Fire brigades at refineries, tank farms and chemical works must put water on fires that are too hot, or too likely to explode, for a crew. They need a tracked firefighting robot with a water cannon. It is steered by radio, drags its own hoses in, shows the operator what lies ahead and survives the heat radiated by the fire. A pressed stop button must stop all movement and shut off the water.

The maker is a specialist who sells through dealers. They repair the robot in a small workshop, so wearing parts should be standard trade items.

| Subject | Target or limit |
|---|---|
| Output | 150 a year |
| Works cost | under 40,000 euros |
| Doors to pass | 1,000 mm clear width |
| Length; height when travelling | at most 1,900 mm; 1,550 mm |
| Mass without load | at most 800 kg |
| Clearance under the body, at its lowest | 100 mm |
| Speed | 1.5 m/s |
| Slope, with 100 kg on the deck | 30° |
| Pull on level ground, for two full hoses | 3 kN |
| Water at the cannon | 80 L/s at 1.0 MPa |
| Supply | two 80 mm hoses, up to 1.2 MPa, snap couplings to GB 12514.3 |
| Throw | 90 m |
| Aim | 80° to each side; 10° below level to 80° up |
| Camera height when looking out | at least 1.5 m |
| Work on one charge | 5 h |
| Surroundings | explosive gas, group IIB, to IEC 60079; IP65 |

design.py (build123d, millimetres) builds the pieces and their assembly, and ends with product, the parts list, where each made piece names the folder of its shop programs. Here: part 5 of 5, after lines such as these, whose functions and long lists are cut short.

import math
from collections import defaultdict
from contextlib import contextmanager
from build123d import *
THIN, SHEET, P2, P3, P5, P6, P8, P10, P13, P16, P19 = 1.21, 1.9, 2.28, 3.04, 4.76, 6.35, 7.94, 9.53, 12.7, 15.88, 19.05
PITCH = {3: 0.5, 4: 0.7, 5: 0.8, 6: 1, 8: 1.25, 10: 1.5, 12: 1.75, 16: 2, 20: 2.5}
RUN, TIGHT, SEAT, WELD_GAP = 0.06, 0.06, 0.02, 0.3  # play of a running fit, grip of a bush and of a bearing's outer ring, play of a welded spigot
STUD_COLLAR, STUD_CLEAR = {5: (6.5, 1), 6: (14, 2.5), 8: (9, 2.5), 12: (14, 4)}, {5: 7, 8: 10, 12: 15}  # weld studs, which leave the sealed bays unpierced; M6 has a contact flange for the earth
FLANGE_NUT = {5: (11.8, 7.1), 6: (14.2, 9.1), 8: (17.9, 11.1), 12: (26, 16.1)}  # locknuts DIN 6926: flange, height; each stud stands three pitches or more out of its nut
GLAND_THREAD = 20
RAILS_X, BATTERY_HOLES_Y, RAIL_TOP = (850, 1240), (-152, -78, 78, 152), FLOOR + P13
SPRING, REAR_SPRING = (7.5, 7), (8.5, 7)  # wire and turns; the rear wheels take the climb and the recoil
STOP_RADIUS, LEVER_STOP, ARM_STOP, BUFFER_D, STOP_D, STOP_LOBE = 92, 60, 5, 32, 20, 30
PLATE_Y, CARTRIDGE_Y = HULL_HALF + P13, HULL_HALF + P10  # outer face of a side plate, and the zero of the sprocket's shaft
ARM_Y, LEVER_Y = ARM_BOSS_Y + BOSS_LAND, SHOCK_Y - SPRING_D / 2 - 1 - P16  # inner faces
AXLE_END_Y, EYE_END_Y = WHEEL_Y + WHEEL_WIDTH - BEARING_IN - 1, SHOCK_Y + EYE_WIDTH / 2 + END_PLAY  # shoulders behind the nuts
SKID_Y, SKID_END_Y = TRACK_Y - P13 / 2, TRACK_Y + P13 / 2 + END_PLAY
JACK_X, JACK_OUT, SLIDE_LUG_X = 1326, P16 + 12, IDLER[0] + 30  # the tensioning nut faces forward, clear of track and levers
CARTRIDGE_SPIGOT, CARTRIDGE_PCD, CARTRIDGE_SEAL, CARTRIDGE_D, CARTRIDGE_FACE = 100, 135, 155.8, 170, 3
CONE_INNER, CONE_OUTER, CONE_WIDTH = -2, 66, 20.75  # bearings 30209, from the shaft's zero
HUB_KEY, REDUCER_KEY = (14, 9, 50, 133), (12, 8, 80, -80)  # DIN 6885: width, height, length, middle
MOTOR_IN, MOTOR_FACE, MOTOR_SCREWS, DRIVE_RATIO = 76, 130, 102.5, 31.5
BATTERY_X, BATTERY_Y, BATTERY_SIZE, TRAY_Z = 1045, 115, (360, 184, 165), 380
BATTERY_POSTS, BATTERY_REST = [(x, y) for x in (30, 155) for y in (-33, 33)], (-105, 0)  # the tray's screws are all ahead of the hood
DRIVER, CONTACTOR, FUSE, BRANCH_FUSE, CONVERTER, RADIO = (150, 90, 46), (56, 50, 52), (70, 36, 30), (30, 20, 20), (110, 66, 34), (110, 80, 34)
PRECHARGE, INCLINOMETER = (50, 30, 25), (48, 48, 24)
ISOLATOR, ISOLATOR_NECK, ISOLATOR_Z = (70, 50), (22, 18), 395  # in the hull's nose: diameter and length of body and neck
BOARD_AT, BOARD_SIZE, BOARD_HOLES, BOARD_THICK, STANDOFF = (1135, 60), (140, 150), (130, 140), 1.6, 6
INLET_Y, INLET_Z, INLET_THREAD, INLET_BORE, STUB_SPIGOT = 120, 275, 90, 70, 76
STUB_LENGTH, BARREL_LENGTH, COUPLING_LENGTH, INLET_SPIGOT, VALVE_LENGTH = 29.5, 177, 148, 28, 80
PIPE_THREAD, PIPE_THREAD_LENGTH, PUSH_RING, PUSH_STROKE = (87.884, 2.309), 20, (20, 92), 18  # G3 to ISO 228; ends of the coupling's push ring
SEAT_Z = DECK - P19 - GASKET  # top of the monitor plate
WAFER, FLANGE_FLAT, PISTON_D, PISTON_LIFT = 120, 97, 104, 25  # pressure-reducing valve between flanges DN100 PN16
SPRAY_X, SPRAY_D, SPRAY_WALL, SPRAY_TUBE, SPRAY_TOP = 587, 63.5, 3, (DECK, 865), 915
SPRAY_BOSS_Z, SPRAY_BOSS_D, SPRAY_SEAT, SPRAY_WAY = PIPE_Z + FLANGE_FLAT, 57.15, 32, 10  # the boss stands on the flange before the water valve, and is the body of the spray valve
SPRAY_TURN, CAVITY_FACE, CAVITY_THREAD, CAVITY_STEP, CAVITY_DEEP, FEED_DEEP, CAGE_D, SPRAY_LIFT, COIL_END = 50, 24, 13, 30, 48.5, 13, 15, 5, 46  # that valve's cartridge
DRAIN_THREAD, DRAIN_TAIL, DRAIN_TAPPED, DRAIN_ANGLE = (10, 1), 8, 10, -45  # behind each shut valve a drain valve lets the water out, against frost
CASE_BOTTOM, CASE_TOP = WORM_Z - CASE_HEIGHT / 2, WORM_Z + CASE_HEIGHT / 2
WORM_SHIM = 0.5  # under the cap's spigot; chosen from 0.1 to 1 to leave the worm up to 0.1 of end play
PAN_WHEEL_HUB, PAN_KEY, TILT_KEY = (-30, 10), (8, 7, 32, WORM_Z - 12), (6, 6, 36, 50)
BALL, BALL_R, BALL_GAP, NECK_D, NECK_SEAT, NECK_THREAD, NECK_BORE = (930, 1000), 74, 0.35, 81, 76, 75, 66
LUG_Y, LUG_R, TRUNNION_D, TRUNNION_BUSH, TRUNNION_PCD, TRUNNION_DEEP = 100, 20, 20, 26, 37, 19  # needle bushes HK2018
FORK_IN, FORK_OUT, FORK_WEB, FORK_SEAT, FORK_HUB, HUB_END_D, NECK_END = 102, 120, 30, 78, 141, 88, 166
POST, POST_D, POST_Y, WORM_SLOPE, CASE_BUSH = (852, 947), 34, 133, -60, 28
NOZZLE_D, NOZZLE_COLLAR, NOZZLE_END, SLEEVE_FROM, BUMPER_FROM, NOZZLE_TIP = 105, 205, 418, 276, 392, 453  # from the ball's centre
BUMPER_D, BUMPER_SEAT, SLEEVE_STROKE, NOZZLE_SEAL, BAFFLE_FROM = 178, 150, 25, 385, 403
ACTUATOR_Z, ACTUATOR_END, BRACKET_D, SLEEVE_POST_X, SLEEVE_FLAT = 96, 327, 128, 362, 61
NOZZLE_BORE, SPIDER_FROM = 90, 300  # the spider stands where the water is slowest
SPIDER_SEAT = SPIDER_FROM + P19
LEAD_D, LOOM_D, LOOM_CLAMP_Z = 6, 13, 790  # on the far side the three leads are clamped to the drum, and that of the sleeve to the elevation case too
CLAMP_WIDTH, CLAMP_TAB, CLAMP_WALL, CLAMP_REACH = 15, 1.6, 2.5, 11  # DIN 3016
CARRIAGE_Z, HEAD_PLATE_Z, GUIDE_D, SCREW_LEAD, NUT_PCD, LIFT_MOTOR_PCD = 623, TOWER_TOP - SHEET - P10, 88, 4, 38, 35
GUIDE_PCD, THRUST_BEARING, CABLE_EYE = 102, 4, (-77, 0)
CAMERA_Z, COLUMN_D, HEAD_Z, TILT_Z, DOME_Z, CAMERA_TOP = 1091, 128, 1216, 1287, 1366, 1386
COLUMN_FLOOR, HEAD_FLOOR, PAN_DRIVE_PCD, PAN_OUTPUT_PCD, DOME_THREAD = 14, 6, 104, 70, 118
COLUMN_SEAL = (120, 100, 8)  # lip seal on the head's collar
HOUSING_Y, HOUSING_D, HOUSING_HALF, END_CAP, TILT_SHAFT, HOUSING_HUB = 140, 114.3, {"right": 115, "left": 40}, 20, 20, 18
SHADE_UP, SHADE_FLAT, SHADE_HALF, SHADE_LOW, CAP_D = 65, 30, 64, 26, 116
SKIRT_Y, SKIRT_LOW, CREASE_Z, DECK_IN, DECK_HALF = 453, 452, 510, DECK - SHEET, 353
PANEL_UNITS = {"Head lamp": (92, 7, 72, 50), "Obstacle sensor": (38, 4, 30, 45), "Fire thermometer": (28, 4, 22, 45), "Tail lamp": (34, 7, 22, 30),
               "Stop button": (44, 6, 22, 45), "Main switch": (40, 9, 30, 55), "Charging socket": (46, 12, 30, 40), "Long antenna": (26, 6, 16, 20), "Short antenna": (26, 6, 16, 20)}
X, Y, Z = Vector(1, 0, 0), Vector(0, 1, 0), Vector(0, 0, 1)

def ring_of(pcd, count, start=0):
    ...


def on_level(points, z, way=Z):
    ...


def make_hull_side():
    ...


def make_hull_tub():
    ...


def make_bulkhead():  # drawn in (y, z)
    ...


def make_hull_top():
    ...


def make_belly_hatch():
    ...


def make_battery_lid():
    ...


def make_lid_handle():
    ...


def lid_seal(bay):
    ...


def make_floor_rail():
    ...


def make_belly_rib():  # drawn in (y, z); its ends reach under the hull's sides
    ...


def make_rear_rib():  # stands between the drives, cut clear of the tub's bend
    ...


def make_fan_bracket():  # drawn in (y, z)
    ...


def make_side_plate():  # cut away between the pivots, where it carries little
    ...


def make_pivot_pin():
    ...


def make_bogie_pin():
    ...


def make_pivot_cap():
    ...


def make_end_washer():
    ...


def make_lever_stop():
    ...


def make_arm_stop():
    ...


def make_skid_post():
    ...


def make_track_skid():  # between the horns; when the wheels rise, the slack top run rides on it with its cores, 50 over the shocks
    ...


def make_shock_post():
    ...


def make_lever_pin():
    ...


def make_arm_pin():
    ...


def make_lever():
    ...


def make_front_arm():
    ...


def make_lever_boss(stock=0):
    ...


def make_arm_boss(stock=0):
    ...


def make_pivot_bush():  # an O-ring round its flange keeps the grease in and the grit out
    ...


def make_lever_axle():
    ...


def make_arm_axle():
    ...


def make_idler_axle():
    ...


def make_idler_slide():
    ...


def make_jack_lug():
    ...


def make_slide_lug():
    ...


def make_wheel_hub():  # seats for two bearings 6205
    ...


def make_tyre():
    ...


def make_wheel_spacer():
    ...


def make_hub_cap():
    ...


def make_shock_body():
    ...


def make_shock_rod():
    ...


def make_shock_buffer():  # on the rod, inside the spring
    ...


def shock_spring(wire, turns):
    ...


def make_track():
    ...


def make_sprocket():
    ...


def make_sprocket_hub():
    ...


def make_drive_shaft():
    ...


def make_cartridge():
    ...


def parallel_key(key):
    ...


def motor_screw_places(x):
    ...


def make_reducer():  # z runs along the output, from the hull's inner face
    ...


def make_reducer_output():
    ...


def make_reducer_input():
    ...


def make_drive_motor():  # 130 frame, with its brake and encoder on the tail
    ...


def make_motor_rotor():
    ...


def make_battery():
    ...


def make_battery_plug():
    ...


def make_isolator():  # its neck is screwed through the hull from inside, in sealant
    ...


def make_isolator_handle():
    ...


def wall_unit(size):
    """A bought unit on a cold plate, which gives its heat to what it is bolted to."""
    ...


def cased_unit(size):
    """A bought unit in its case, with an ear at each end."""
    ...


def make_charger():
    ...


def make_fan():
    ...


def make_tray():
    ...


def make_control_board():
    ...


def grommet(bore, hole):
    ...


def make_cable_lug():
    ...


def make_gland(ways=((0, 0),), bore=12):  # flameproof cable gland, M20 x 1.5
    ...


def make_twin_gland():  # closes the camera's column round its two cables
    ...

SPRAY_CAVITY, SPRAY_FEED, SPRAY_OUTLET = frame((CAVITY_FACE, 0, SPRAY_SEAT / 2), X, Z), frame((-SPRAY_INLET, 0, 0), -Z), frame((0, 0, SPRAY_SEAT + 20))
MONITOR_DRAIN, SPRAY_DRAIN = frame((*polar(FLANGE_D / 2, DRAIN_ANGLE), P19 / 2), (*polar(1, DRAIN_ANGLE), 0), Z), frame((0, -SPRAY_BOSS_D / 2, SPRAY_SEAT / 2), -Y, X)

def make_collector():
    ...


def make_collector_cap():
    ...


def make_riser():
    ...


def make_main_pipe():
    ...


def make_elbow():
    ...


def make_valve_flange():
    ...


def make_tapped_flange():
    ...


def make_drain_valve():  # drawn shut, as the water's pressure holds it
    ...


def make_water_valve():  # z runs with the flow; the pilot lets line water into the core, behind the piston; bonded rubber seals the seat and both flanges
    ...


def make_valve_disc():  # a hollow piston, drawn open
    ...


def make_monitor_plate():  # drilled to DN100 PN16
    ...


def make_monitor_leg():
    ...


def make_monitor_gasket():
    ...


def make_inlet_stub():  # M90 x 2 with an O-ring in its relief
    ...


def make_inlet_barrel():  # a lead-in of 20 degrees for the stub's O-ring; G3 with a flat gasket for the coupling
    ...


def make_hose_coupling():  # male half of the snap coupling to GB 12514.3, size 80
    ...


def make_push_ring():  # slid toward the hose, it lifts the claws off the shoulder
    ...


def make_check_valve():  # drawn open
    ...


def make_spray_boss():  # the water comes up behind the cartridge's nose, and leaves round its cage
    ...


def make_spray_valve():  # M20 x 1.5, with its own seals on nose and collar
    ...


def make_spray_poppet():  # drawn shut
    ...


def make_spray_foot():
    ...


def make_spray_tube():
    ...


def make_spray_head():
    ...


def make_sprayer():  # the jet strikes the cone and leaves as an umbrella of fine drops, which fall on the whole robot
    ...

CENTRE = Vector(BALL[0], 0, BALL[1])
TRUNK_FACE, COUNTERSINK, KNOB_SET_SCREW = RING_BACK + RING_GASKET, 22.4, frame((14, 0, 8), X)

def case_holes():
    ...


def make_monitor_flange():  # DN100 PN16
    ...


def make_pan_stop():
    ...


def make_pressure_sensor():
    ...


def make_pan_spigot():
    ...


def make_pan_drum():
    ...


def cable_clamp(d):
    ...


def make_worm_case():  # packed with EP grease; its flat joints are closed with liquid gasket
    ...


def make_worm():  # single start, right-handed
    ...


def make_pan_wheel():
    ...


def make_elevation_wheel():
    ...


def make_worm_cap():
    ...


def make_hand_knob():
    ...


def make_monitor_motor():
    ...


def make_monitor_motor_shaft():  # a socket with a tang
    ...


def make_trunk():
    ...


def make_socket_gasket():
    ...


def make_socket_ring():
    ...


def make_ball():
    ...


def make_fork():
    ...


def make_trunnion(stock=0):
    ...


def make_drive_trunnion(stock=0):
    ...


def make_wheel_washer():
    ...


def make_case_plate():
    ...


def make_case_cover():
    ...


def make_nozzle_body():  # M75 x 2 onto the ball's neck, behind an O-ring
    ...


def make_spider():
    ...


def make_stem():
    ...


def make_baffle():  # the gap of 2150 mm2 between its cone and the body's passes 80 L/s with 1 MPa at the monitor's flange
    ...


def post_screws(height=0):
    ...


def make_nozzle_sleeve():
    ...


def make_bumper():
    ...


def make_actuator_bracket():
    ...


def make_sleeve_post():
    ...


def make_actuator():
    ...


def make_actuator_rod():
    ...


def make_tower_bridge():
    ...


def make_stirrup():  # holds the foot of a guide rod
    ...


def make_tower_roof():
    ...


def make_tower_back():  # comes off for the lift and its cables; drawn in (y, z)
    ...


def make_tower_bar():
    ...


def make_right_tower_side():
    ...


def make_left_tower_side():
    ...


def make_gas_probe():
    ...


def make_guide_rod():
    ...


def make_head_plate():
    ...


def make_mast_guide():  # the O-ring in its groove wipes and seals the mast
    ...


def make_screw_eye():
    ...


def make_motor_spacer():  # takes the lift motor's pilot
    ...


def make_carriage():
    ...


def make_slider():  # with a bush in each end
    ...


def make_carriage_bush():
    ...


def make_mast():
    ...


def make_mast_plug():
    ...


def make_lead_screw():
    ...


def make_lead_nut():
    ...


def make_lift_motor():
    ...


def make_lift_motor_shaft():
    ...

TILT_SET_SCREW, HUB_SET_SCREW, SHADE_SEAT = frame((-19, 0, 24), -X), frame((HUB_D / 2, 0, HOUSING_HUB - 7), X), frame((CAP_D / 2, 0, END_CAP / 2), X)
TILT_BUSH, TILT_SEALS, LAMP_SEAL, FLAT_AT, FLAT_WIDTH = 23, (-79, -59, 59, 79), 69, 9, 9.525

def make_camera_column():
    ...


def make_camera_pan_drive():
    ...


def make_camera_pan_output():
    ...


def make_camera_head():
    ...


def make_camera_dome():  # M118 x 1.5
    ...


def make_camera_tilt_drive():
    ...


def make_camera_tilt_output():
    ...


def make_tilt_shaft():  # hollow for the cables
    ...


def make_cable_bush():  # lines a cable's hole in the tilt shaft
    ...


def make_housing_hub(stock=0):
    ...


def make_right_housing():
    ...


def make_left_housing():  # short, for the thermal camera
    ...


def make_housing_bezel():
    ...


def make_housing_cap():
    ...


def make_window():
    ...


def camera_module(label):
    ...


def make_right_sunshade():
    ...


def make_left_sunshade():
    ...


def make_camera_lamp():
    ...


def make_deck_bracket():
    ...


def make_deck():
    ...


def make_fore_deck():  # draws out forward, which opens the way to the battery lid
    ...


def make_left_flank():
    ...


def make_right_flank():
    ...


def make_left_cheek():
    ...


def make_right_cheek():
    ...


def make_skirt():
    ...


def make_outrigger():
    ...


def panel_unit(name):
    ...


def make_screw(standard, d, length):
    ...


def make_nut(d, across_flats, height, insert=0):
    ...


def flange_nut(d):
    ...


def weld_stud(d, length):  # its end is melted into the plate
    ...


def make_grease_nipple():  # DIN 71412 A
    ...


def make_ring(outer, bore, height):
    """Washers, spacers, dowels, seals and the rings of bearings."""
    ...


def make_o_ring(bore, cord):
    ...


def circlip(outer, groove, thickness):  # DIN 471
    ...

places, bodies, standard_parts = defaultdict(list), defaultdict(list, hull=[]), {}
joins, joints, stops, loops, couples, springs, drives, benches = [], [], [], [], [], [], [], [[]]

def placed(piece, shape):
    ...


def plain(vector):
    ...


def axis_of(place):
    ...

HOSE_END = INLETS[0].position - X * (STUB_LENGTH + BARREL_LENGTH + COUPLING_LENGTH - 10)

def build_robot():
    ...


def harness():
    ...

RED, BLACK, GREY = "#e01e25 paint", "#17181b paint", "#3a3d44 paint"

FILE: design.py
MADE = {
    ("mild steel S235", BLACK): ["Hull tub", "Hull side", "Bulkhead", "Floor rail", "Fan bracket", "Tower bridge", "Stirrup", "Outrigger", "End washer", "Pivot cap", "Hub cap"],
    ("mild steel S235", RED): ["Tower bar", "Deck bracket"],
    ("structural steel S355", BLACK): ["Hull top", "Belly hatch", "Battery lid", "Belly rib", "Rear rib", "Side plate", "Pivot pin", "Bogie pin", "Shock post", "Lever stop", "Arm stop", "Skid post", "Jack lug", "Lever", "Lever boss", "Lever axle", "Lever pin",
                                       "Front arm", "Arm boss", "Arm axle", "Arm pin", "Idler slide", "Idler axle", "Slide lug"],
    ("steel C45", "#24262b paint"): ["Wheel hub", "Cartridge", "Sprocket hub", "Sprocket"],
    ("steel C45", "blackened steel"): ["Wheel spacer"],
    ("alloy steel 42CrMo4", "blackened steel"): ["Drive shaft", "Worm"],
    ("hardened shaft steel", "steel"): ["Guide rod"],
    ("phosphor bronze", "bronze"): ["Pivot bush", "Carriage bush"],
    ("steel DC01", RED): ["Deck", "Fore deck", "Right flank", "Left flank", "Right cheek", "Left cheek", "Skirt", "Tower roof", "Tower back", "Right tower side", "Left tower side"],
    ("stainless steel 304", RED): ["Collector", "Collector cap", "Inlet stub", "Riser", "Main pipe", "Monitor plate", "Monitor leg", "Spray boss", "Valve flange", "Tapped flange"],
    ("stainless steel 304", BLACK): ["Pan spigot", "Monitor flange", "Pan stop"],
    ("case-hardening steel 16MnCr5", GREY): ["Trunnion"],
    ("case-hardening steel 16MnCr5", "zinc steel"): ["Drive trunnion"],
    ("stainless steel 304", "stainless steel"): ["Spray foot", "Spray tube", "Spray head", "Wheel washer", "Spider", "Stem", "Mast", "Mast plug", "Tilt shaft", "Motor spacer"],
    ("stainless steel 304", "chrome"): ["Right housing", "Left housing", "Housing hub", "Housing cap", "Housing bezel", "Right sunshade", "Left sunshade",
                                        "Camera column", "Camera head", "Camera dome"],
    ("aluminium 6061-T6", "#1b1c20 anodised"): ["Inlet barrel", "Worm cap", "Nozzle body", "Nozzle sleeve", "Baffle", "Actuator bracket", "Sleeve post"],
    ("aluminium 6061-T6", "#44474f anodised"): ["Pan drum", "Socket ring", "Ball"],
    ("aluminium 6061-T6", RED): ["Worm case", "Case plate", "Case cover"],
    ("aluminium 6061-T6", "aluminium"): ["Carriage", "Slider", "Head plate", "Tray"],
    ("aluminium A356", RED): ["Trunk", "Fork"],  # as the foundry supplies it, in temper T6
    ("acetal (POM)", "black plastic"): ["Mast guide", "Track skid"],
    ("rubber NR", "black rubber"): ["Tyre"],
    ("rubber EPDM", "black rubber"): ["Bumper", "Monitor gasket", "Socket gasket"],
    ("FR4", "green"): ["Control board"],
}
STUDS = ((5, 16), (6, 16), (8, 20), (12, 35), (12, 40), (12, 50))
SHOCK_UNIT = "coil-over oil shock absorber 205 x 70, eyes 14, silicon-chrome spring 67 N/mm, free length 133, with a polyurethane buffer 30 long, 90 Shore A"
REAR_SHOCK_UNIT = "coil-over oil shock absorber 205 x 70, eyes 14, silicon-chrome spring 120 N/mm, free length 131"
REDUCER_UNIT = "bevel-helical reducer 31.5:1, 600 N m, hollow shaft 40"
MOTOR_UNIT = "brushless servo motor 48 V 3 kW at 3000 rpm, 3800 rpm at most, with spring-applied brake and encoder"
MONITOR_UNIT = "flameproof planetary gear motor 24 V 60 W, 90 rpm, 5 N m, with multi-turn absolute encoder, 24 V, RS-485"
LIFT_UNIT, SCREW_UNIT = "flameproof planetary gear motor 24 V 40 W, 300 rpm, 1 N m, with multi-turn absolute encoder, 24 V, RS-485", "lead screw Tr16x4 with flanged bronze nut"
VALVE_UNIT = "self-acting axial pressure-reducing and shut-off valve, wafer DN100 PN16, with water-driven piston actuator; 0.2 to 1 MPa, set by a flameproof solenoid pilot 24 V 24 W; shut without current"
SPRAY_UNIT = "pilot-operated cartridge solenoid valve for water, M20 x 1.5, seat 10, 16 bar, normally closed, encapsulated coil 24 V 10 W"
COUPLING_UNIT = "male snap fire coupling GB 12514.3, size 80, 1.6 MPa, with push ring and G3 tail"
ACTUATOR_UNIT = "flameproof electric cylinder 24 V 15 W, 500 N, stroke 30, with end switches"
PAN_UNIT = "hollow rotary actuator 24 V 12 W, stepper and worm, with built-in driver on RS-485, slip ring and home switch"
TILT_UNIT = "worm stepper drive 24 V 12 W, hollow output 20, with built-in driver on RS-485 and home switch"
BOUGHT = {  # name: what is ordered, finish, material, grams
    "Track": ("rubber track 150 x 70 x 41, flame-retardant, with steel cores and cords", "#2a2c33 rubber", "rubber", 24000),
    "Shock body": (SHOCK_UNIT, "chrome", "steel", 420), "Shock rod": (SHOCK_UNIT, "blackened steel", "steel", 260), "Shock spring": (SHOCK_UNIT, "chrome", "spring steel", 310),
    "Shock buffer": (SHOCK_UNIT, "black rubber", "TPU", 16),
    "Rear shock body": (REAR_SHOCK_UNIT, "chrome", "steel", 420), "Rear shock rod": (REAR_SHOCK_UNIT, "blackened steel", "steel", 260), "Rear shock spring": (REAR_SHOCK_UNIT, "chrome", "spring steel", 390),
    "Stop buffer": ("polyurethane buffer sleeve 20 x 32 x 16, 95 Shore A", "black rubber", "TPU", 9), "Grease nipple": ("grease nipple DIN 71412 A M6", "stainless steel", "stainless steel", 3),
    "Reducer": (REDUCER_UNIT, "#4a6a8a paint", "cast iron", 18000), "Reducer output": (REDUCER_UNIT, "steel", "steel", 3200), "Reducer input": (REDUCER_UNIT, "steel", "steel", 620),
    "Drive motor": (MOTOR_UNIT, BLACK, "aluminium", 12000), "Motor rotor": (MOTOR_UNIT, "steel", "steel", 4400),
    "Bearing 30209 inner": ("taper roller bearing 30209", "steel", "steel", 280), "Bearing 30209 outer": ("taper roller bearing 30209", "steel", "steel", 200),
    **{f"Bearing {size} {ring}": (f"angular-contact ball bearing {size} AC 2RS, stainless", "steel", "stainless steel", grams)
       for size, pair in (("71818", (120, 160)), ("7003", (14, 26))) for ring, grams in zip(("inner", "outer"), pair)},
    "Trunnion bush": ("sealed drawn-cup needle bush HK2018-RS, 20 x 26 x 18, zinc-plated and greased", "zinc steel", "steel", 21), "Trunnion washer": ("bronze thrust washer 20 x 34 x 1.9", "bronze", "bronze", 10),
    "Pan wheel": ("throated bronze worm wheel, module 2, 54 teeth, for a right-handed worm of 24; bore 88 with keyway", "bronze", "bronze", 780),
    "Elevation wheel": ("throated bronze worm wheel, module 2, 54 teeth, for a right-handed worm of 24; bore 22 with keyway", "bronze", "bronze", 1650),
    "Worm seal": ("lip seal 12 x 22 x 5", "black rubber", "rubber NBR", 3), "Column seal": ("double lip seal 100 x 120 x 8", "black rubber", "rubber NBR", 45),
    "Pressure sensor": ("flameproof pressure transmitter 0 to 16 bar, 24 V, 4 to 20 mA, M12 x 1.5 with its seal", "stainless steel", "stainless steel", 90),
    "Spider circlip": ("circlip DIN 472 90 x 3", "steel", "stainless steel", 38), "Worm shim": ("shim ring DIN 988 25 x 35 x 0.5", "steel", "stainless steel", 1.8),
    "Shaft seal": ("double lip seal 55 x 85 x 8", "black rubber", "rubber NBR", 40), "Shaft nut": ("self-locking shaft nut GUK9, M45 x 1.5", "steel", "steel", 140),
    "Bonded seal": ("bonded sealing washer M10, 16 x 10.7 x 1.5", "zinc steel", "steel", 1.2), "Thrust bearing": ("stainless needle thrust bearing AXK0821 with two washers", "stainless steel", "stainless steel", 7),
    "Case bush": ("wrapped bronze bush 25 x 28 x 9.5", "bronze", "bronze", 10), "Tilt bush": ("wrapped bronze bush 20 x 23 x 10", "bronze", "bronze", 9),
    "Hub key": ("parallel key DIN 6885 14 x 9 x 50", "steel", "steel", 46), "Reducer key": ("parallel key DIN 6885 12 x 8 x 80", "steel", "steel", 58),
    "Pan key": ("parallel key DIN 6885 8 x 7 x 32", "steel", "stainless steel", 13), "Elevation key": ("parallel key DIN 6885 6 x 6 x 36", "steel", "stainless steel", 10),
    "Pan circlip": ("circlip DIN 471 88 x 3", "steel", "stainless steel", 40), "Nozzle circlip": ("circlip DIN 471 105 x 4", "blackened steel", "stainless steel", 75),
    **{f"Weld stud M{d}x{length}": (f"weld stud ISO 13918 RD M{d} x {length}", "zinc steel", "mild steel S235", round(0.006 * d * d * length)) for d, length in STUDS[2:]},
    "Weld stud M5x16": ("weld stud ISO 13918 PS M5 x 16", "zinc steel", "mild steel S235", 2.4),
    "Weld stud M6x16": ("earthing weld stud M6 x 16 with contact flange 14 and a cap against paint", "zinc steel", "mild steel S235", 6),
    "Lid handle": ("weld-on bow handle 120 x 45, bar 12", BLACK, "mild steel S235", 175),
    **{f"Flange nut M{d}": (f"flange locknut DIN 6926 M{d}", "blackened steel", "steel", grams) for d, grams in ((5, 2), (6, 3.5), (8, 8), (12, 24))},
    "Weld nut M8": ("weld nut DIN 929 M8", RED, "mild steel S235", 6), "Screw eye": ("screw eye M6 x 9, eye 16", "stainless steel", "stainless steel", 14),
    "Cable bush": ("flanged cable bush 6 x 10 x 6", "black rubber", "rubber EPDM", 0.5), "Cable lug": ("ring terminal M6 for 2.5 mm2", "tin", "copper", 2),
    **{name: (f"rubber-lined cable clamp DIN 3016, {d} x {CLAMP_WIDTH}, for M6", "stainless steel", "stainless steel", grams) for name, d, grams in (("Loom clamp", LOOM_D, 12), ("Lead clamp", LEAD_D, 8))},
    "Battery": ("lithium battery module 48 V 55 Ah in a steel case, with fuse 200 A, management board and thermistors", "#2f4f7f paint", "steel", 24000),
    "Battery plug": ("latching touch-proof battery plug, two poles, 175 A", "grey plastic", "PC", 110),
    "Isolator": ("flameproof battery isolator 60 V 250 A, neck M22 x 1.5", "black plastic", "PBT", 450), "Isolator handle": ("wing handle for a square spindle of 8", "black plastic", "PA6", 15),
    "Charger": ("charging unit 54.6 V 20 A, with mains fuse", "aluminium", "aluminium", 2200), "Fan": ("fan 92 x 25, 24 V 4 W", "black plastic", "PBT", 110),
    "Motor driver": ("servo driver 48 V 80 A, 150 A peak, CAN, with brake output and cold plate", "#1b1c20 anodised", "aluminium", 900),

    "Contactor": ("DC contactor 300 A, coil 24 V 4 W", "black plastic", "PBT", 450), "Main fuse": ("fuse 200 A 80 V in its holder", "grey plastic", "PBT", 150),
    "Branch fuse": ("fuse 25 A 80 V in its holder", "grey plastic", "PBT", 25), "Precharge unit": ("precharge relay with resistor 22 ohm, 48 V, coil 24 V 1 W", "black plastic", "PBT", 90),
    "Inclinometer": ("two-axis inclinometer 24 V 1 W, CAN", "black plastic", "PBT", 80),
    "Converter": ("DC converter 48 V to 24 V 20 A, with cold plate", "aluminium", "aluminium", 500), "Radio": ("radio and video unit 24 V 15 W, 433 and 350 MHz", "grey paint", "aluminium", 450),
    "Board spacer": ("nylon spacer 6 x 3.2 x 6", "white plastic", "PA6", 0.2), "Deck spacer": ("spacer 16 x 6.6 x 18.6", "aluminium", "aluminium", 8), "Shade spacer": ("spacer 8 x 4.5 x 7", "chrome", "stainless steel", 2),
    "Grommet": ("cable grommet 6 x 14, for 2 mm sheet", "black rubber", "rubber EPDM", 1), "Spray grommet": ("pipe grommet 63.5 x 71.5, for 2 mm sheet", "black rubber", "rubber EPDM", 9),
    "Gland": ("flameproof cable gland M20 x 1.5", "nickel", "brass", 70), "Twin gland": ("cable gland M20 x 1.5, IP68, with an insert for two cables of 6", "nickel", "brass", 70),
    "Hatch seal": ("O-ring 500 x 3 NBR", "black rubber", "rubber NBR", 14), "Lid seal": ("O-ring 510 x 3 NBR", "black rubber", "rubber NBR", 15),
    "Elbow": ("butt-weld elbow DN100, 114.3 x 3, 90 degrees, short radius", RED, "stainless steel 304", 1350),
    "Check valve": ("check valve cartridge DN80, 16 bar, with a bleed hole of 2 in its disc", "stainless steel", "stainless steel", 900), "Drain plug": ("drain plug M12 with bonded seal", "stainless steel", "stainless steel", 25),
    "Drain valve": ("automatic drain valve M10 x 1, taper thread DIN 158, 16 bar, opens below 0.3 bar", "stainless steel", "stainless steel", 14),
    "Water valve": (VALVE_UNIT, GREY, "ductile iron", 9500), "Valve disc": (VALVE_UNIT, "stainless steel", "stainless steel", 750),
    "Spray valve": (SPRAY_UNIT, "stainless steel", "stainless steel", 260), "Spray poppet": (SPRAY_UNIT, "stainless steel", "stainless steel", 42),
    "Hose coupling": (COUPLING_UNIT, "#1b1c20 anodised", "aluminium", 620), "Push ring": (COUPLING_UNIT, "#1b1c20 anodised", "aluminium", 170),
    "Coupling gasket": ("flat gasket for G3, 88 x 70 x 3, EPDM", "black rubber", "rubber EPDM", 8),
    "Sprayer": ("deflector fog nozzle M12, 360 degrees, 60 L/min at 1 MPa", "stainless steel", "stainless steel", 50), "Hand knob": ("star knob 72 with brass hub, bore 12, tapped M5", "black plastic", "PA6-GF30", 110),
    "Monitor motor": (MONITOR_UNIT, BLACK, "aluminium", 1500), "Monitor motor shaft": (MONITOR_UNIT, "steel", "steel", 55),
    "Actuator": (ACTUATOR_UNIT, BLACK, "aluminium", 800), "Actuator rod": (ACTUATOR_UNIT, "blackened steel", "stainless steel", 120),
    "Lift motor": (LIFT_UNIT, "steel", "steel", 600), "Lift motor shaft": (LIFT_UNIT, "steel", "steel", 40), "Lead screw": (SCREW_UNIT, "steel", "steel", 560), "Lead nut": (SCREW_UNIT, "bronze", "bronze", 140),
    "Camera pan drive": (PAN_UNIT, BLACK, "aluminium", 1300), "Camera pan output": (PAN_UNIT, "steel", "steel", 500),
    "Camera tilt drive": (TILT_UNIT, BLACK, "aluminium", 900), "Camera tilt output": (TILT_UNIT, "steel", "steel", 180),
    "Zoom camera": ("zoom camera module 24 V 5 W", "black plastic", "aluminium", 450), "Thermal camera": ("thermal camera module 24 V 4 W", "black plastic", "aluminium", 450),
    "Window": ("sight glass 82 x 8", "clear", "glass", 105), "Thermal window": ("germanium window 82 x 8", "dark grey glass", "germanium", 225),
    "Camera lamp": ("flameproof infrared lamp 24 V 10 W", "chrome", "stainless steel", 700),
    "Gas probe": ("six-gas sampling probe 24 V 2 W, RS-485", "chrome", "stainless steel", 180),
    "Head lamp": ("flameproof LED lamp 24 V 20 W", "chrome", "aluminium", 450), "Tail lamp": ("LED tail lamp 24 V 1 W", "black plastic", "PC", 40),
    "Obstacle sensor": ("ultrasonic sensor M30, 24 V 1 W, 2 m", "black plastic", "PBT", 90), "Fire thermometer": ("infrared thermometer 24 V 1 W", "stainless steel", "stainless steel", 90),
    "Stop button": ("flameproof emergency stop button, normally closed, 24 V 6 A", "red plastic", "PA6", 90), "Main switch": ("flameproof rotary switch 60 V 16 A", "black plastic", "PA6", 160),
    "Charging socket": ("flameproof charging socket 230 V 16 A with cap and fuse 10 A", "black plastic", "aluminium", 150),
    "Long antenna": ("glass-fibre whip antenna 350 MHz", "white plastic", "glass fibre", 120), "Short antenna": ("stub antenna 433 MHz", "black plastic", "glass fibre", 40),
    **{f"Panel nut M{d}": (f"panel lock nut M{d} x 1.5", "nickel", "brass", grams) for d, grams in ((16, 10), (22, 12), (30, 20), (72, 70))},
}
O_RINGS = {"Inlet seal": (84, 3.5), "Pan seal": (82, 3.5), "Ball seal": (147, 3.5), "Sleeve seal": (99, 3.5), "Cartridge seal": (153, 3), "Neck seal": (71.5, 2), "Spray seal": (23.5, 2),
           "Case seal": (22.5, 1.5), "Housing seal": (106, 2), "Dome seal": (115, 2), "Tilt seal": (17.5, 1.5), "Mast seal": (75.5, 3.5), "Pivot seal": (46.2, 2.65), "Bogie seal": (46.2, 5.3)}  # bore, cord
BLACK_SCREWS = ("Bolt M12", "Locknut M10", "Locknut M20", "Washer M10", "Cap screw M10x25", "Cap screw M8x12", "Button screw M6x16", "Button screw M8x12")
# Threads that have no locknut are put in with thread-locker. The ball bearings are sealed on both sides.
CATALOGUE = {**{f"Locknut M{d}": f"ISO10511 M{d}" for d in (4, 5, 6, 8, 10, 12, 20)}, "Thin nut M20": "ISO4035 M20",
             **{f"Washer M{d}": f"ISO7089 M{d}" for d in (10, 12)}, "Dowel": "ISO2338 8x18", "Fork dowel": "ISO2338 5x16",
             **{name: f"ORING {bore}x{cord}" for name, (bore, cord) in O_RINGS.items()},
             **{f"Bearing 6205 {ring}": "BEARING 6205" for ring in ("inner", "outer")}}


def male(d, pitch, start, end):
    return {"male": True, "d": d, "pitch": pitch, "from": plain((0, 0, start)), "to": plain((0, 0, end))}


def female(d, pitch, start, end):
    return {**male(d, pitch, start, end), "male": False}


def tapped(seats, d, depth, pitch=None):
    return [{"male": False, "d": d, "pitch": pitch or PITCH[d], "from": plain(p.position), "to": plain(p.position - axis_of(p) * depth)} for p in seats]


THREADS = {
    **{f"{name} axle": [male(20, 2.5, AXLE_END_Y - y - P16 + 4, AXLE_END_Y - y - P16 + 27)] for name, y in (("Lever", LEVER_Y), ("Arm", ARM_Y), ("Idler", PLATE_Y))},
    **{name: [male(10, 1.5, EYE_END_Y - y + 2.5, EYE_END_Y - y + 17)] for name, y in (("Shock post", PLATE_Y), ("Lever pin", LEVER_Y + P16), ("Arm pin", ARM_Y + P16))},
    "Skid post": [male(10, 1.5, SKID_END_Y - PLATE_Y + 2.5, SKID_END_Y - PLATE_Y + 17)], "Slide lug": tapped([Pos(0, JACK_OUT - P16, P16)], 12, P16),
    "Drive shaft": [male(45, 1.5, CONE_INNER - 13, CONE_INNER - 2)], "Shaft nut": [female(45, 1.5, 0, 13)],
    **{f"Weld stud M{d}x{length}": [male(d, PITCH[d], STUD_COLLAR[d][1], length)] for d, length in STUDS},
    **{f"Flange nut M{d}": [female(d, PITCH[d], 0, height)] for d, (_, height) in FLANGE_NUT.items()},
    "Weld nut M8": [female(8, 1.25, 0, 6.5)], "Screw eye": [male(6, 1, 0, -9)], "Grease nipple": [male(6, 1, 0, -5)], "Hand knob": tapped([KNOB_SET_SCREW], 5, 8),
    "Reducer": tapped(on_level(ring_of(CARTRIDGE_PCD, 6), 0), 10, 22) + tapped(motor_screw_places(MOTOR_FACE), 8, 20),
    "Battery": tapped(on_level(BATTERY_POSTS, TRAY_Z - RAIL_TOP), 6, 14),
    "Isolator": [male(ISOLATOR_NECK[0], 1.5, 0, ISOLATOR_NECK[1])] + tapped([Pos(0, 0, ISOLATOR_NECK[1] + 8)], 4, 8),
    "Gland": [male(GLAND_THREAD, 1.5, 0, -12)], "Drain plug": [male(12, 1.75, 0, -8)], "Sprayer": [male(12, 1.75, 0, -12)], "Pressure sensor": [male(12, 1.5, 0, -12)],
    "Drain valve": [male(*DRAIN_THREAD, 0, -DRAIN_TAIL)],
    "Inlet stub": [male(INLET_THREAD, 2, STUB_LENGTH + 8.2, STUB_LENGTH + INLET_SPIGOT)], "Hose coupling": [male(*PIPE_THREAD, -PIPE_THREAD_LENGTH - 1.5, 0)],
    "Inlet barrel": [female(INLET_THREAD, 2, 9, INLET_SPIGOT), female(*PIPE_THREAD, BARREL_LENGTH - PIPE_THREAD_LENGTH, BARREL_LENGTH)],
    "Spray boss": [male(27, 2, SPRAY_SEAT + 5, SPRAY_SEAT + 20)] + tapped([SPRAY_CAVITY], 20, CAVITY_THREAD, 1.5) + tapped([SPRAY_DRAIN], DRAIN_THREAD[0], DRAIN_TAPPED, DRAIN_THREAD[1]),
    "Spray foot": [female(27, 2, 5, 22)], "Spray valve": [male(20, 1.5, 0, 1 - CAVITY_THREAD)],
    "Ball": [male(NECK_THREAD, 2, FORK_HUB + 5, NECK_END)], "Nozzle body": [female(NECK_THREAD, 2, FORK_HUB + 5, NECK_END)],
    "Stem": [male(12, 1.75, SPIDER_FROM - 17, SPIDER_SEAT - 8), male(12, 1.75, BAFFLE_FROM + 3, BAFFLE_FROM + 20)], "Baffle": [female(12, 1.75, 0, 24)],
    "Nozzle sleeve": tapped(post_screws(), 5, 10), "Twin gland": [male(GLAND_THREAD, 1.5, 0, -12)],
    "Actuator": [male(20, 2.5, 183, NOZZLE_COLLAR + 2)], "Actuator rod": [male(8, 1.25, SLEEVE_POST_X, SLEEVE_POST_X + 19)],
    "Lift motor": tapped(on_level(ring_of(LIFT_MOTOR_PCD, 4, 45), 0), 4, 10),
    "Camera pan output": tapped(on_level(ring_of(PAN_OUTPUT_PCD, 4, 45), HEAD_Z - CAMERA_Z - COLUMN_FLOOR), 5, 11),
    "Camera tilt output": tapped([TILT_SET_SCREW], 5, 9), "Pan drum": tapped(on_level(case_holes(), CASE_BOTTOM), 6, 13),
    "Camera head": [female(DOME_THREAD, 1.5, DOME_Z - HEAD_Z - 15, DOME_Z - HEAD_Z - 5.5)], "Camera dome": [male(DOME_THREAD, 1.5, -14, -5.5)],
    **{name: [male(d, 1.5, 0, -length)] for name, (_, _, d, length) in PANEL_UNITS.items()},
    **{f"Panel nut M{d}": [female(d, 1.5, 0, 6)] for d in (16, 22, 30, 72)},
}


def parts_list():
    pieces = {name: {"folder": name.lower().replace(" ", "_"), "material": material, "finish": finish} for (material, finish), names in MADE.items() for name in names}
    pieces |= {name: dict(zip(("bought", "finish", "material", "grams"), row)) for name, row in BOUGHT.items()}
    pieces |= {name: {"bought": order, "finish": "black rubber" if "ORING" in order else "blackened steel" if name.startswith(BLACK_SCREWS) else "stainless steel"}
               for name, order in (CATALOGUE | standard_parts).items()}
    for name, threads in THREADS.items():
        pieces[name]["threads"] = threads
    return pieces


if __name__ == "__main__":
    build_robot()
    assembly = Compound(children=[
        *placed("Hull tub", make_hull_tub()),  # Hull tub
        *placed("Hull side", make_hull_side()),  # Hull side
        *placed("Bulkhead", make_bulkhead()),  # Bulkhead
        *placed("Floor rail", make_floor_rail()),  # Floor rail
        *placed("Rear rib", make_rear_rib()),  # Rear rib
        *placed("Belly rib", make_belly_rib()),  # Belly rib
        *placed("Weld stud M5x16", weld_stud(5, 16)),  # Weld stud M5x16
        *placed("Hull top", make_hull_top()),  # Hull top
        *placed("Weld stud M6x16", weld_stud(6, 16)),  # Weld stud M6x16
        *placed("Weld stud M12x35", weld_stud(12, 35)),  # Weld stud M12x35
        *placed("Weld stud M12x40", weld_stud(12, 40)),  # Weld stud M12x40
        *placed("Weld stud M12x50", weld_stud(12, 50)),  # Weld stud M12x50
        *placed("Dowel", make_ring(8, 0, 18)),  # Dowel
        *placed("Side plate", make_side_plate()),  # Side plate
        *placed("Pivot pin", make_pivot_pin()),  # Pivot pin
        *placed("Bogie pin", make_bogie_pin()),  # Bogie pin
        *placed("Shock post", make_shock_post()),  # Shock post
        *placed("Lever stop", make_lever_stop()),  # Lever stop
        *placed("Arm stop", make_arm_stop()),  # Arm stop
        *placed("Skid post", make_skid_post()),  # Skid post
        *placed("Jack lug", make_jack_lug()),  # Jack lug
        *placed("Flange nut M12", flange_nut(12)),  # Flange nut M12
        *placed("Reducer", make_reducer()),  # Reducer
        *placed("Reducer output", make_reducer_output()),  # Reducer output
        *placed("Reducer input", make_reducer_input()),  # Reducer input
        *placed("Drive motor", make_drive_motor()),  # Drive motor
        *placed("Motor rotor", make_motor_rotor()),  # Motor rotor
        *placed("Cartridge", make_cartridge()),  # Cartridge
        *placed("Bearing 30209 inner", make_ring(68, 45, CONE_WIDTH)),  # Bearing 30209 inner
        *placed("Bearing 30209 outer", make_ring(85, 68.1, CONE_WIDTH)),  # Bearing 30209 outer
        *placed("Shaft seal", make_ring(85, 55, 8)),  # Shaft seal
        *placed("Drive shaft", make_drive_shaft()),  # Drive shaft
        *placed("Shaft nut", make_ring(65, 45, 13)),  # Shaft nut
        *placed("Cartridge seal", make_o_ring(*O_RINGS["Cartridge seal"])),  # Cartridge seal
        *placed("Reducer key", parallel_key(REDUCER_KEY)),  # Reducer key
        *placed("Bonded seal", make_ring(16, 10.7, 1.5)),  # Bonded seal
        *placed("Hub key", parallel_key(HUB_KEY)),  # Hub key
        *placed("Sprocket hub", make_sprocket_hub()),  # Sprocket hub
        *placed("Sprocket", make_sprocket()),  # Sprocket
        *placed("End washer", make_end_washer()),  # End washer
        *placed("Idler slide", make_idler_slide()),  # Idler slide
        *placed("Idler axle", make_idler_axle()),  # Idler axle
        *placed("Slide lug", make_slide_lug()),  # Slide lug
        *placed("Stop buffer", make_ring(BUFFER_D, STOP_D + 0.05, P16)),  # Stop buffer
        *placed("Front arm", make_front_arm()),  # Front arm
        *placed("Arm boss", make_arm_boss()),  # Arm boss
        *placed("Arm axle", make_arm_axle()),  # Arm axle
        *placed("Arm pin", make_arm_pin()),  # Arm pin
        *placed("Pivot bush", make_pivot_bush()),  # Pivot bush
        *placed("Pivot seal", make_o_ring(*O_RINGS["Pivot seal"])),  # Pivot seal
        *placed("Bogie seal", make_o_ring(*O_RINGS["Bogie seal"])),  # Bogie seal
        *placed("Pivot cap", make_pivot_cap()),  # Pivot cap
        *placed("Grease nipple", make_grease_nipple()),  # Grease nipple
        *placed("Lever", make_lever()),  # Lever
        *placed("Lever boss", make_lever_boss()),  # Lever boss
        *placed("Lever axle", make_lever_axle()),  # Lever axle
        *placed("Lever pin", make_lever_pin()),  # Lever pin
        *placed("Shock body", make_shock_body()),  # Shock body
        *placed("Shock rod", make_shock_rod()),  # Shock rod
        *placed("Shock spring", shock_spring(*SPRING)),  # Shock spring
        *placed("Shock buffer", make_shock_buffer()),  # Shock buffer
        *placed("Rear shock body", make_shock_body()),  # Rear shock body
        *placed("Rear shock rod", make_shock_rod()),  # Rear shock rod
        *placed("Rear shock spring", shock_spring(*REAR_SPRING)),  # Rear shock spring
        *placed("Locknut M10", make_nut(10, 16, 8.4, 3)),  # Locknut M10
        *placed("Wheel hub", make_wheel_hub()),  # Wheel hub
        *placed("Tyre", make_tyre()),  # Tyre
        *placed("Bearing 6205 inner", make_ring(33.6, 25, 15)),  # Bearing 6205 inner
        *placed("Bearing 6205 outer", make_ring(52, 33.7, 15)),  # Bearing 6205 outer
        *placed("Wheel spacer", make_wheel_spacer()),  # Wheel spacer
        *placed("Locknut M20", make_nut(20, 30, 18, 6)),  # Locknut M20
        *placed("Hub cap", make_hub_cap()),  # Hub cap
        *placed("Track skid", make_track_skid()),  # Track skid
        *placed("Track", make_track()),  # Track
        *placed("Belly hatch", make_belly_hatch()),  # Belly hatch
        *placed("Fan bracket", make_fan_bracket()),  # Fan bracket
        *placed("Weld stud M8x20", weld_stud(8, 20)),  # Weld stud M8x20
        *placed("Charger", make_charger()),  # Charger
        *placed("Flange nut M8", flange_nut(8)),  # Flange nut M8
        *placed("Fan", make_fan()),  # Fan
        *placed("Hatch seal", lid_seal("motor")),  # Hatch seal
        *placed("Gland", make_gland()),  # Gland
        *placed("Cable lug", make_cable_lug()),  # Cable lug
        *placed("Flange nut M6", flange_nut(6)),  # Flange nut M6
        *placed("Flange nut M5", flange_nut(5)),  # Flange nut M5
        *placed("Battery", make_battery()),  # Battery
        *placed("Battery plug", make_battery_plug()),  # Battery plug
        *placed("Isolator", make_isolator()),  # Isolator
        *placed("Isolator handle", make_isolator_handle()),  # Isolator handle
        *placed("Tray", make_tray()),  # Tray
        *placed("Motor driver", wall_unit(DRIVER)),  # Motor driver
        *placed("Contactor", cased_unit(CONTACTOR)),  # Contactor
        *placed("Main fuse", cased_unit(FUSE)),  # Main fuse
        *placed("Branch fuse", cased_unit(BRANCH_FUSE)),  # Branch fuse
        *placed("Converter", wall_unit(CONVERTER)),  # Converter
        *placed("Radio", cased_unit(RADIO)),  # Radio
        *placed("Precharge unit", cased_unit(PRECHARGE)),  # Precharge unit
        *placed("Inclinometer", cased_unit(INCLINOMETER)),  # Inclinometer
        *placed("Board spacer", make_ring(6, 3.2, STANDOFF)),  # Board spacer
        *placed("Control board", make_control_board()),  # Control board
        *placed("Battery lid", make_battery_lid()),  # Battery lid
        *placed("Lid handle", make_lid_handle()),  # Lid handle
        *placed("Lid seal", lid_seal("battery")),  # Lid seal
        *placed("Collector", make_collector()),  # Collector
        *placed("Collector cap", make_collector_cap()),  # Collector cap
        *placed("Inlet stub", make_inlet_stub()),  # Inlet stub
        *placed("Riser", make_riser()),  # Riser
        *placed("Elbow", make_elbow()),  # Elbow
        *placed("Main pipe", make_main_pipe()),  # Main pipe
        *placed("Valve flange", make_valve_flange()),  # Valve flange
        *placed("Water valve", make_water_valve()),  # Water valve
        *placed("Valve disc", make_valve_disc()),  # Valve disc
        *placed("Tapped flange", make_tapped_flange()),  # Tapped flange
        *placed("Monitor plate", make_monitor_plate()),  # Monitor plate
        *placed("Monitor leg", make_monitor_leg()),  # Monitor leg
        *placed("Spray boss", make_spray_boss()),  # Spray boss
        *placed("Spray valve", make_spray_valve()),  # Spray valve
        *placed("Spray poppet", make_spray_poppet()),  # Spray poppet
        *placed("Spray seal", make_o_ring(*O_RINGS["Spray seal"])),  # Spray seal
        *placed("Drain plug", make_screw("ISO4017", 12, 8)),  # Drain plug
        *placed("Drain valve", make_drain_valve()),  # Drain valve
        *placed("Washer M12", make_ring(24, 13, 2.5)),  # Washer M12
        *placed("Washer M10", make_ring(20, 10.5, 2)),  # Washer M10
        *placed("Inlet seal", make_o_ring(*O_RINGS["Inlet seal"])),  # Inlet seal
        *placed("Inlet barrel", make_inlet_barrel()),  # Inlet barrel
        *placed("Check valve", make_check_valve()),  # Check valve
        *placed("Hose coupling", make_hose_coupling()),  # Hose coupling
        *placed("Push ring", make_push_ring()),  # Push ring
        *placed("Coupling gasket", make_ring(88, INLET_BORE, 3)),  # Coupling gasket
        *placed("Tower bridge", make_tower_bridge()),  # Tower bridge
        *placed("Stirrup", make_stirrup()),  # Stirrup
        *placed("Motor spacer", make_motor_spacer()),  # Motor spacer
        *placed("Lift motor", make_lift_motor()),  # Lift motor
        *placed("Lift motor shaft", make_lift_motor_shaft()),  # Lift motor shaft
        *placed("Thrust bearing", make_ring(21, 8.1, THRUST_BEARING)),  # Thrust bearing
        *placed("Guide rod", make_guide_rod()),  # Guide rod
        *placed("Mast", make_mast()),  # Mast
        *placed("Mast plug", make_mast_plug()),  # Mast plug
        *placed("Carriage", make_carriage()),  # Carriage
        *placed("Slider", make_slider()),  # Slider
        *placed("Carriage bush", make_carriage_bush()),  # Carriage bush
        *placed("Lead screw", make_lead_screw()),  # Lead screw
        *placed("Lead nut", make_lead_nut()),  # Lead nut
        *placed("Head plate", make_head_plate()),  # Head plate
        *placed("Screw eye", make_screw_eye()),  # Screw eye
        *placed("Tower roof", make_tower_roof()),  # Tower roof
        *placed("Right tower side", make_right_tower_side()),  # Right tower side
        *placed("Tower bar", make_tower_bar()),  # Tower bar
        *placed("Left tower side", make_left_tower_side()),  # Left tower side
        *placed("Mast guide", make_mast_guide()),  # Mast guide
        *placed("Mast seal", make_o_ring(*O_RINGS["Mast seal"])),  # Mast seal
        *placed("Outrigger", make_outrigger()),  # Outrigger
        *placed("Deck spacer", make_ring(16, 6.6, DECK_IN - SEAT_Z)),  # Deck spacer
        *placed("Deck", make_deck()),  # Deck
        *placed("Right cheek", make_right_cheek()),  # Right cheek
        *placed("Right flank", make_right_flank()),  # Right flank
        *placed("Skirt", make_skirt()),  # Skirt
        *placed("Left cheek", make_left_cheek()),  # Left cheek
        *placed("Left flank", make_left_flank()),  # Left flank
        *placed("Tail lamp", panel_unit("Tail lamp")),  # Tail lamp
        *placed("Panel nut M22", make_nut(22, 27, 6)),  # Panel nut M22
        *placed("Charging socket", panel_unit("Charging socket")),  # Charging socket
        *placed("Panel nut M30", make_nut(30, 36, 6)),  # Panel nut M30
        *placed("Main switch", panel_unit("Main switch")),  # Main switch
        *placed("Stop button", panel_unit("Stop button")),  # Stop button
        *placed("Long antenna", panel_unit("Long antenna")),  # Long antenna
        *placed("Panel nut M16", make_nut(16, 22, 6)),  # Panel nut M16
        *placed("Short antenna", panel_unit("Short antenna")),  # Short antenna
        *placed("Grommet", grommet(6, 14)),  # Grommet
        *placed("Spray grommet", grommet(SPRAY_D + 0.1, SPRAY_D + 8)),  # Spray grommet
        *placed("Gas probe", make_gas_probe()),  # Gas probe
        *placed("Locknut M4", make_nut(4, 7, 3.2, 1.8)),  # Locknut M4
        *placed("Tower back", make_tower_back()),  # Tower back
        *placed("Spray tube", make_spray_tube()),  # Spray tube
        *placed("Spray foot", make_spray_foot()),  # Spray foot
        *placed("Spray head", make_spray_head()),  # Spray head
        *placed("Sprayer", make_sprayer()),  # Sprayer
        *placed("Fore deck", make_fore_deck()),  # Fore deck
        *placed("Deck bracket", make_deck_bracket()),  # Deck bracket
        *placed("Weld nut M8", make_nut(8, 14, 6.5)),  # Weld nut M8
        *placed("Head lamp", panel_unit("Head lamp")),  # Head lamp
        *placed("Panel nut M72", make_nut(72, 80, 6)),  # Panel nut M72
        *placed("Obstacle sensor", panel_unit("Obstacle sensor")),  # Obstacle sensor
        *placed("Fire thermometer", panel_unit("Fire thermometer")),  # Fire thermometer
        *placed("Locknut M5", make_nut(5, 8, 4.7, 1.5)),  # Locknut M5
        *placed("Monitor gasket", make_monitor_gasket()),  # Monitor gasket
        *placed("Pan spigot", make_pan_spigot()),  # Pan spigot
        *placed("Monitor flange", make_monitor_flange()),  # Monitor flange
        *placed("Pan stop", make_pan_stop()),  # Pan stop
        *placed("Pressure sensor", make_pressure_sensor()),  # Pressure sensor
        *placed("Pan drum", make_pan_drum()),  # Pan drum
        *placed("Bearing 71818 inner", make_ring(102, 90, 13)),  # Bearing 71818 inner
        *placed("Bearing 71818 outer", make_ring(115, 102.1, 13)),  # Bearing 71818 outer
        *placed("Pan key", parallel_key(PAN_KEY)),  # Pan key
        *placed("Pan wheel", make_pan_wheel()),  # Pan wheel
        *placed("Pan circlip", circlip(98, 84.5, 3)),  # Pan circlip
        *placed("Pan seal", make_o_ring(*O_RINGS["Pan seal"])),  # Pan seal
        *placed("Worm case", make_worm_case()),  # Worm case
        *placed("Trunk", make_trunk()),  # Trunk
        *placed("Locknut M6", make_nut(6, 10, 5.2, 1.8)),  # Locknut M6
        *placed("Worm", make_worm()),  # Worm
        *placed("Bearing 7003 inner", make_ring(22.8, 17, 10)),  # Bearing 7003 inner
        *placed("Bearing 7003 outer", make_ring(35, 22.9, 10)),  # Bearing 7003 outer
        *placed("Worm cap", make_worm_cap()),  # Worm cap
        *placed("Worm shim", make_ring(34.9, 25, WORM_SHIM)),  # Worm shim
        *placed("Worm seal", make_ring(22, 12, 5)),  # Worm seal
        *placed("Hand knob", make_hand_knob()),  # Hand knob
        *placed("Monitor motor", make_monitor_motor()),  # Monitor motor
        *placed("Monitor motor shaft", make_monitor_motor_shaft()),  # Monitor motor shaft
        *placed("Socket gasket", make_socket_gasket()),  # Socket gasket
        *placed("Socket ring", make_socket_ring()),  # Socket ring
        *placed("Trunnion bush", make_ring(TRUNNION_BUSH + SEAT, TRUNNION_D, 18)),  # Trunnion bush
        *placed("Trunnion washer", make_ring(34, TRUNNION_D + 0.2, 1.9)),  # Trunnion washer
        *placed("Ball seal", make_o_ring(*O_RINGS["Ball seal"])),  # Ball seal
        *placed("Ball", make_ball()),  # Ball
        *placed("Fork", make_fork()),  # Fork
        *placed("Fork dowel", make_ring(5, 0, 16)),  # Fork dowel
        *placed("Neck seal", make_o_ring(*O_RINGS["Neck seal"])),  # Neck seal
        *placed("Nozzle body", make_nozzle_body()),  # Nozzle body
        *placed("Stem", make_stem()),  # Stem
        *placed("Spider", make_spider()),  # Spider
        *placed("Spider circlip", circlip(93.5, 80, 3)),  # Spider circlip
        *placed("Locknut M12", make_nut(12, 18, 10.8, 3.6)),  # Locknut M12
        *placed("Baffle", make_baffle()),  # Baffle
        *placed("Actuator bracket", make_actuator_bracket()),  # Actuator bracket
        *placed("Nozzle circlip", circlip(117, 101, 4)),  # Nozzle circlip
        *placed("Sleeve seal", make_o_ring(*O_RINGS["Sleeve seal"])),  # Sleeve seal
        *placed("Actuator", make_actuator()),  # Actuator
        *placed("Actuator rod", make_actuator_rod()),  # Actuator rod
        *placed("Thin nut M20", make_nut(20, 30, 10)),  # Thin nut M20
        *placed("Nozzle sleeve", make_nozzle_sleeve()),  # Nozzle sleeve
        *placed("Bumper", make_bumper()),  # Bumper
        *placed("Sleeve post", make_sleeve_post()),  # Sleeve post
        *placed("Locknut M8", make_nut(8, 13, 6.8, 2.4)),  # Locknut M8
        *placed("Trunnion", make_trunnion()),  # Trunnion
        *placed("Drive trunnion", make_drive_trunnion()),  # Drive trunnion
        *placed("Case plate", make_case_plate()),  # Case plate
        *placed("Case bush", make_ring(CASE_BUSH + 0.05, 25, 9.5)),  # Case bush
        *placed("Case seal", make_o_ring(*O_RINGS["Case seal"])),  # Case seal
        *placed("Elevation key", parallel_key(TILT_KEY)),  # Elevation key
        *placed("Elevation wheel", make_elevation_wheel()),  # Elevation wheel
        *placed("Wheel washer", make_wheel_washer()),  # Wheel washer
        *placed("Case cover", make_case_cover()),  # Case cover
        *placed("Loom clamp", cable_clamp(LOOM_D)),  # Loom clamp
        *placed("Lead clamp", cable_clamp(LEAD_D)),  # Lead clamp
        *placed("Camera column", make_camera_column()),  # Camera column
        *placed("Twin gland", make_twin_gland()),  # Twin gland
        *placed("Camera pan drive", make_camera_pan_drive()),  # Camera pan drive
        *placed("Camera pan output", make_camera_pan_output()),  # Camera pan output
        *placed("Column seal", make_ring(*COLUMN_SEAL)),  # Column seal
        *placed("Camera head", make_camera_head()),  # Camera head
        *placed("Tilt bush", make_ring(TILT_BUSH + 0.05, TILT_SHAFT, 10)),  # Tilt bush
        *placed("Camera tilt drive", make_camera_tilt_drive()),  # Camera tilt drive
        *placed("Camera tilt output", make_camera_tilt_output()),  # Camera tilt output
        *placed("Tilt shaft", make_tilt_shaft()),  # Tilt shaft
        *placed("Tilt seal", make_o_ring(*O_RINGS["Tilt seal"])),  # Tilt seal
        *placed("Cable bush", make_cable_bush()),  # Cable bush
        *placed("Camera dome", make_camera_dome()),  # Camera dome
        *placed("Dome seal", make_o_ring(*O_RINGS["Dome seal"])),  # Dome seal
        *placed("Right housing", make_right_housing()),  # Right housing
        *placed("Housing hub", make_housing_hub()),  # Housing hub
        *placed("Housing cap", make_housing_cap()),  # Housing cap
        *placed("Housing seal", make_o_ring(*O_RINGS["Housing seal"])),  # Housing seal
        *placed("Zoom camera", camera_module("right")),  # Zoom camera
        *placed("Housing bezel", make_housing_bezel()),  # Housing bezel
        *placed("Window", make_window()),  # Window
        *placed("Shade spacer", make_ring(8, 4.5, SHADE_UP - CAP_D / 2)),  # Shade spacer
        *placed("Right sunshade", make_right_sunshade()),  # Right sunshade

        *placed("Camera lamp", make_camera_lamp()),  # Camera lamp
        *placed("Left housing", make_left_housing()),  # Left housing
        *placed("Thermal camera", camera_module("left")),  # Thermal camera
        *placed("Thermal window", make_window()),  # Thermal window
        *placed("Left sunshade", make_left_sunshade()),  # Left sunshade
        *placed("Cap screw M8x30", make_screw("ISO4762", 8, 30)),  # Cap screw M8x30
        *placed("Cap screw M10x40", make_screw("ISO4762", 10, 40)),  # Cap screw M10x40
        *placed("Cap screw M10x25", make_screw("ISO4762", 10, 25)),  # Cap screw M10x25
        *placed("Bolt M12x25", make_screw("ISO4017", 12, 25)),  # Bolt M12x25
        *placed("Stud M12x80", make_screw("ROD", 12, 80)),  # Stud M12x80
        *placed("Cap screw M4x30", make_screw("ISO4762", 4, 30)),  # Cap screw M4x30
        *placed("Cap screw M8x16", make_screw("ISO4762", 8, 16)),  # Cap screw M8x16
        *placed("Cap screw M4x8", make_screw("ISO4762", 4, 8)),  # Cap screw M4x8
        *placed("Cap screw M3x12", make_screw("ISO4762", 3, 12)),  # Cap screw M3x12
        *placed("Cap screw M6x16", make_screw("ISO4762", 6, 16)),  # Cap screw M6x16
        *placed("Cap screw M10x35", make_screw("ISO4762", 10, 35)),  # Cap screw M10x35
        *placed("Button screw M4x16", make_screw("ISO7380", 4, 16)),  # Button screw M4x16
        *placed("Cap screw M8x20", make_screw("ISO4762", 8, 20)),  # Cap screw M8x20
        *placed("Button screw M6x30", make_screw("ISO7380", 6, 30)),  # Button screw M6x30
        *placed("Cap screw M5x20", make_screw("ISO4762", 5, 20)),  # Cap screw M5x20
        *placed("Button screw M8x25", make_screw("ISO7380", 8, 25)),  # Button screw M8x25
        *placed("Button screw M8x12", make_screw("ISO7380", 8, 12)),  # Button screw M8x12
        *placed("Button screw M6x10", make_screw("ISO7380", 6, 10)),  # Button screw M6x10
        *placed("Countersunk screw M4x16", make_screw("ISO10642", 4, 16)),  # Countersunk screw M4x16
        *placed("Button screw M6x16", make_screw("ISO7380", 6, 16)),  # Button screw M6x16
        *placed("Button screw M6x35", make_screw("ISO7380", 6, 35)),  # Button screw M6x35
        *placed("Button screw M4x12", make_screw("ISO7380", 4, 12)),  # Button screw M4x12
        *placed("Button screw M5x10", make_screw("ISO7380", 5, 10)),  # Button screw M5x10
        *placed("Bolt M16x40", make_screw("ISO4017", 16, 40)),  # Bolt M16x40
        *placed("Bolt M16x160", make_screw("ISO4017", 16, 160)),  # Bolt M16x160
        *placed("Stud M6x90", make_screw("ROD", 6, 90)),  # Stud M6x90
        *placed("Cap screw M5x14", make_screw("ISO4762", 5, 14)),  # Cap screw M5x14
        *placed("Set screw M5x8", make_screw("ISO4026", 5, 8)),  # Set screw M5x8
        *placed("Cap screw M5x16", make_screw("ISO4762", 5, 16)),  # Cap screw M5x16
        *placed("Cap screw M6x35", make_screw("ISO4762", 6, 35)),  # Cap screw M6x35
        *placed("Set screw M6x12", make_screw("ISO4026", 6, 12)),  # Set screw M6x12
        *placed("Countersunk screw M10x30", make_screw("ISO10642", 10, 30)),  # Countersunk screw M10x30
        *placed("Button screw M8x16", make_screw("ISO7380", 8, 16)),  # Button screw M8x16
        *placed("Cap screw M6x75", make_screw("ISO4762", 6, 75)),  # Cap screw M6x75
        *placed("Countersunk screw M6x25", make_screw("ISO10642", 6, 25)),  # Countersunk screw M6x25
        *placed("Cap screw M5x12", make_screw("ISO4762", 5, 12)),  # Cap screw M5x12
        *placed("Set screw M6x8", make_screw("ISO4026", 6, 8)),  # Set screw M6x8
        *placed("Button screw M4x8", make_screw("ISO7380", 4, 8)),  # Button screw M4x8
        *placed("Cap screw M8x12", make_screw("ISO4762", 8, 12)),  # Cap screw M8x12
    ])

    product = {
        "name": "Tracked firefighting robot with water monitor",
        "yearly": 150,
        "pieces": parts_list(),
        "bodies": dict(bodies), "joins": joins, "joints": joints, "stops": stops, "loops": loops, "couples": couples, "springs": springs, "drives": drives,
        "tools": [{"on": "Nozzle body-1", "at": plain(CENTRE + X * NOZZLE_TIP), "payload_kg": 3}],  # the water in the nozzle
        "cables": harness(),
        "order": benches[0],
        "show": [{"move": {"right track": 360, "left track": 360}, "seconds": 1.5, "steady": True}, {"move": {"lift": 400, "camera pan": 60, "camera tilt": -15}, "seconds": 1.2}, {"move": {"elevation": 55, "pan": -50, "valve": 12, "spray": SPRAY_LIFT}, "seconds": 1.2},
                 {"move": {"pan": 50, "sleeve": -SLEEVE_STROKE, "camera pan": -60, "valve": 0}, "seconds": 1.2},
                 {"move": {"pan": 0, "elevation": 0, "sleeve": 0, "spray": 0, "lift": 0, "camera pan": 0, "camera tilt": 0}, "seconds": 1.2}],
        "carries": [{"on": ["Deck-1"], "newtons": 1000}],
        "spec": {"grams": 780000, "size": [1700, 910, 1390], "volts": 48, "ip": 65, "run_hours": 5,
                 "flows": [{"of": "water", "bar": 12, "in": plain(HOSE_END), "out": plain(CENTRE + Vector(NOZZLE_TIP - 15, 0, 30)), "open": {"valve": 0}, "shut": {"valve": PISTON_LIFT}},
                           {"of": "water", "bar": 12, "in": plain(HOSE_END), "out": [SPRAY_X, 0, SPRAY_TOP], "open": {"spray": SPRAY_LIFT}, "shut": {"spray": 0}}],
                 "loads": [{"on": "Nozzle body-1", "newtons": 3600, "way": plain(-X), "at": plain(CENTRE + X * NOZZLE_END)}]},
        # The load is the recoil of 80 L/s at 1 MPa. Reckoned at 720 kg, which is on the safe side, the robot on its springs lifts its front wheels from 1650 N of level recoil, and tips at 2400. The water valve holds the monitor's
        # pressure by itself, within 0.1 s, whatever the hoses bring. From elevation and inclinometer the board only sets it, so that all wheels stay down: on level ground 1 MPa
        # from 45 degrees up, 0.67 MPa at 30, 0.43 with the jet level, 0.4 at -15. It lets the nozzle sink only as the pressure falls, and cuts the pilot's current, which shuts the valve,
        # if a sensor or bus fails or the hull starts to rear.
    }
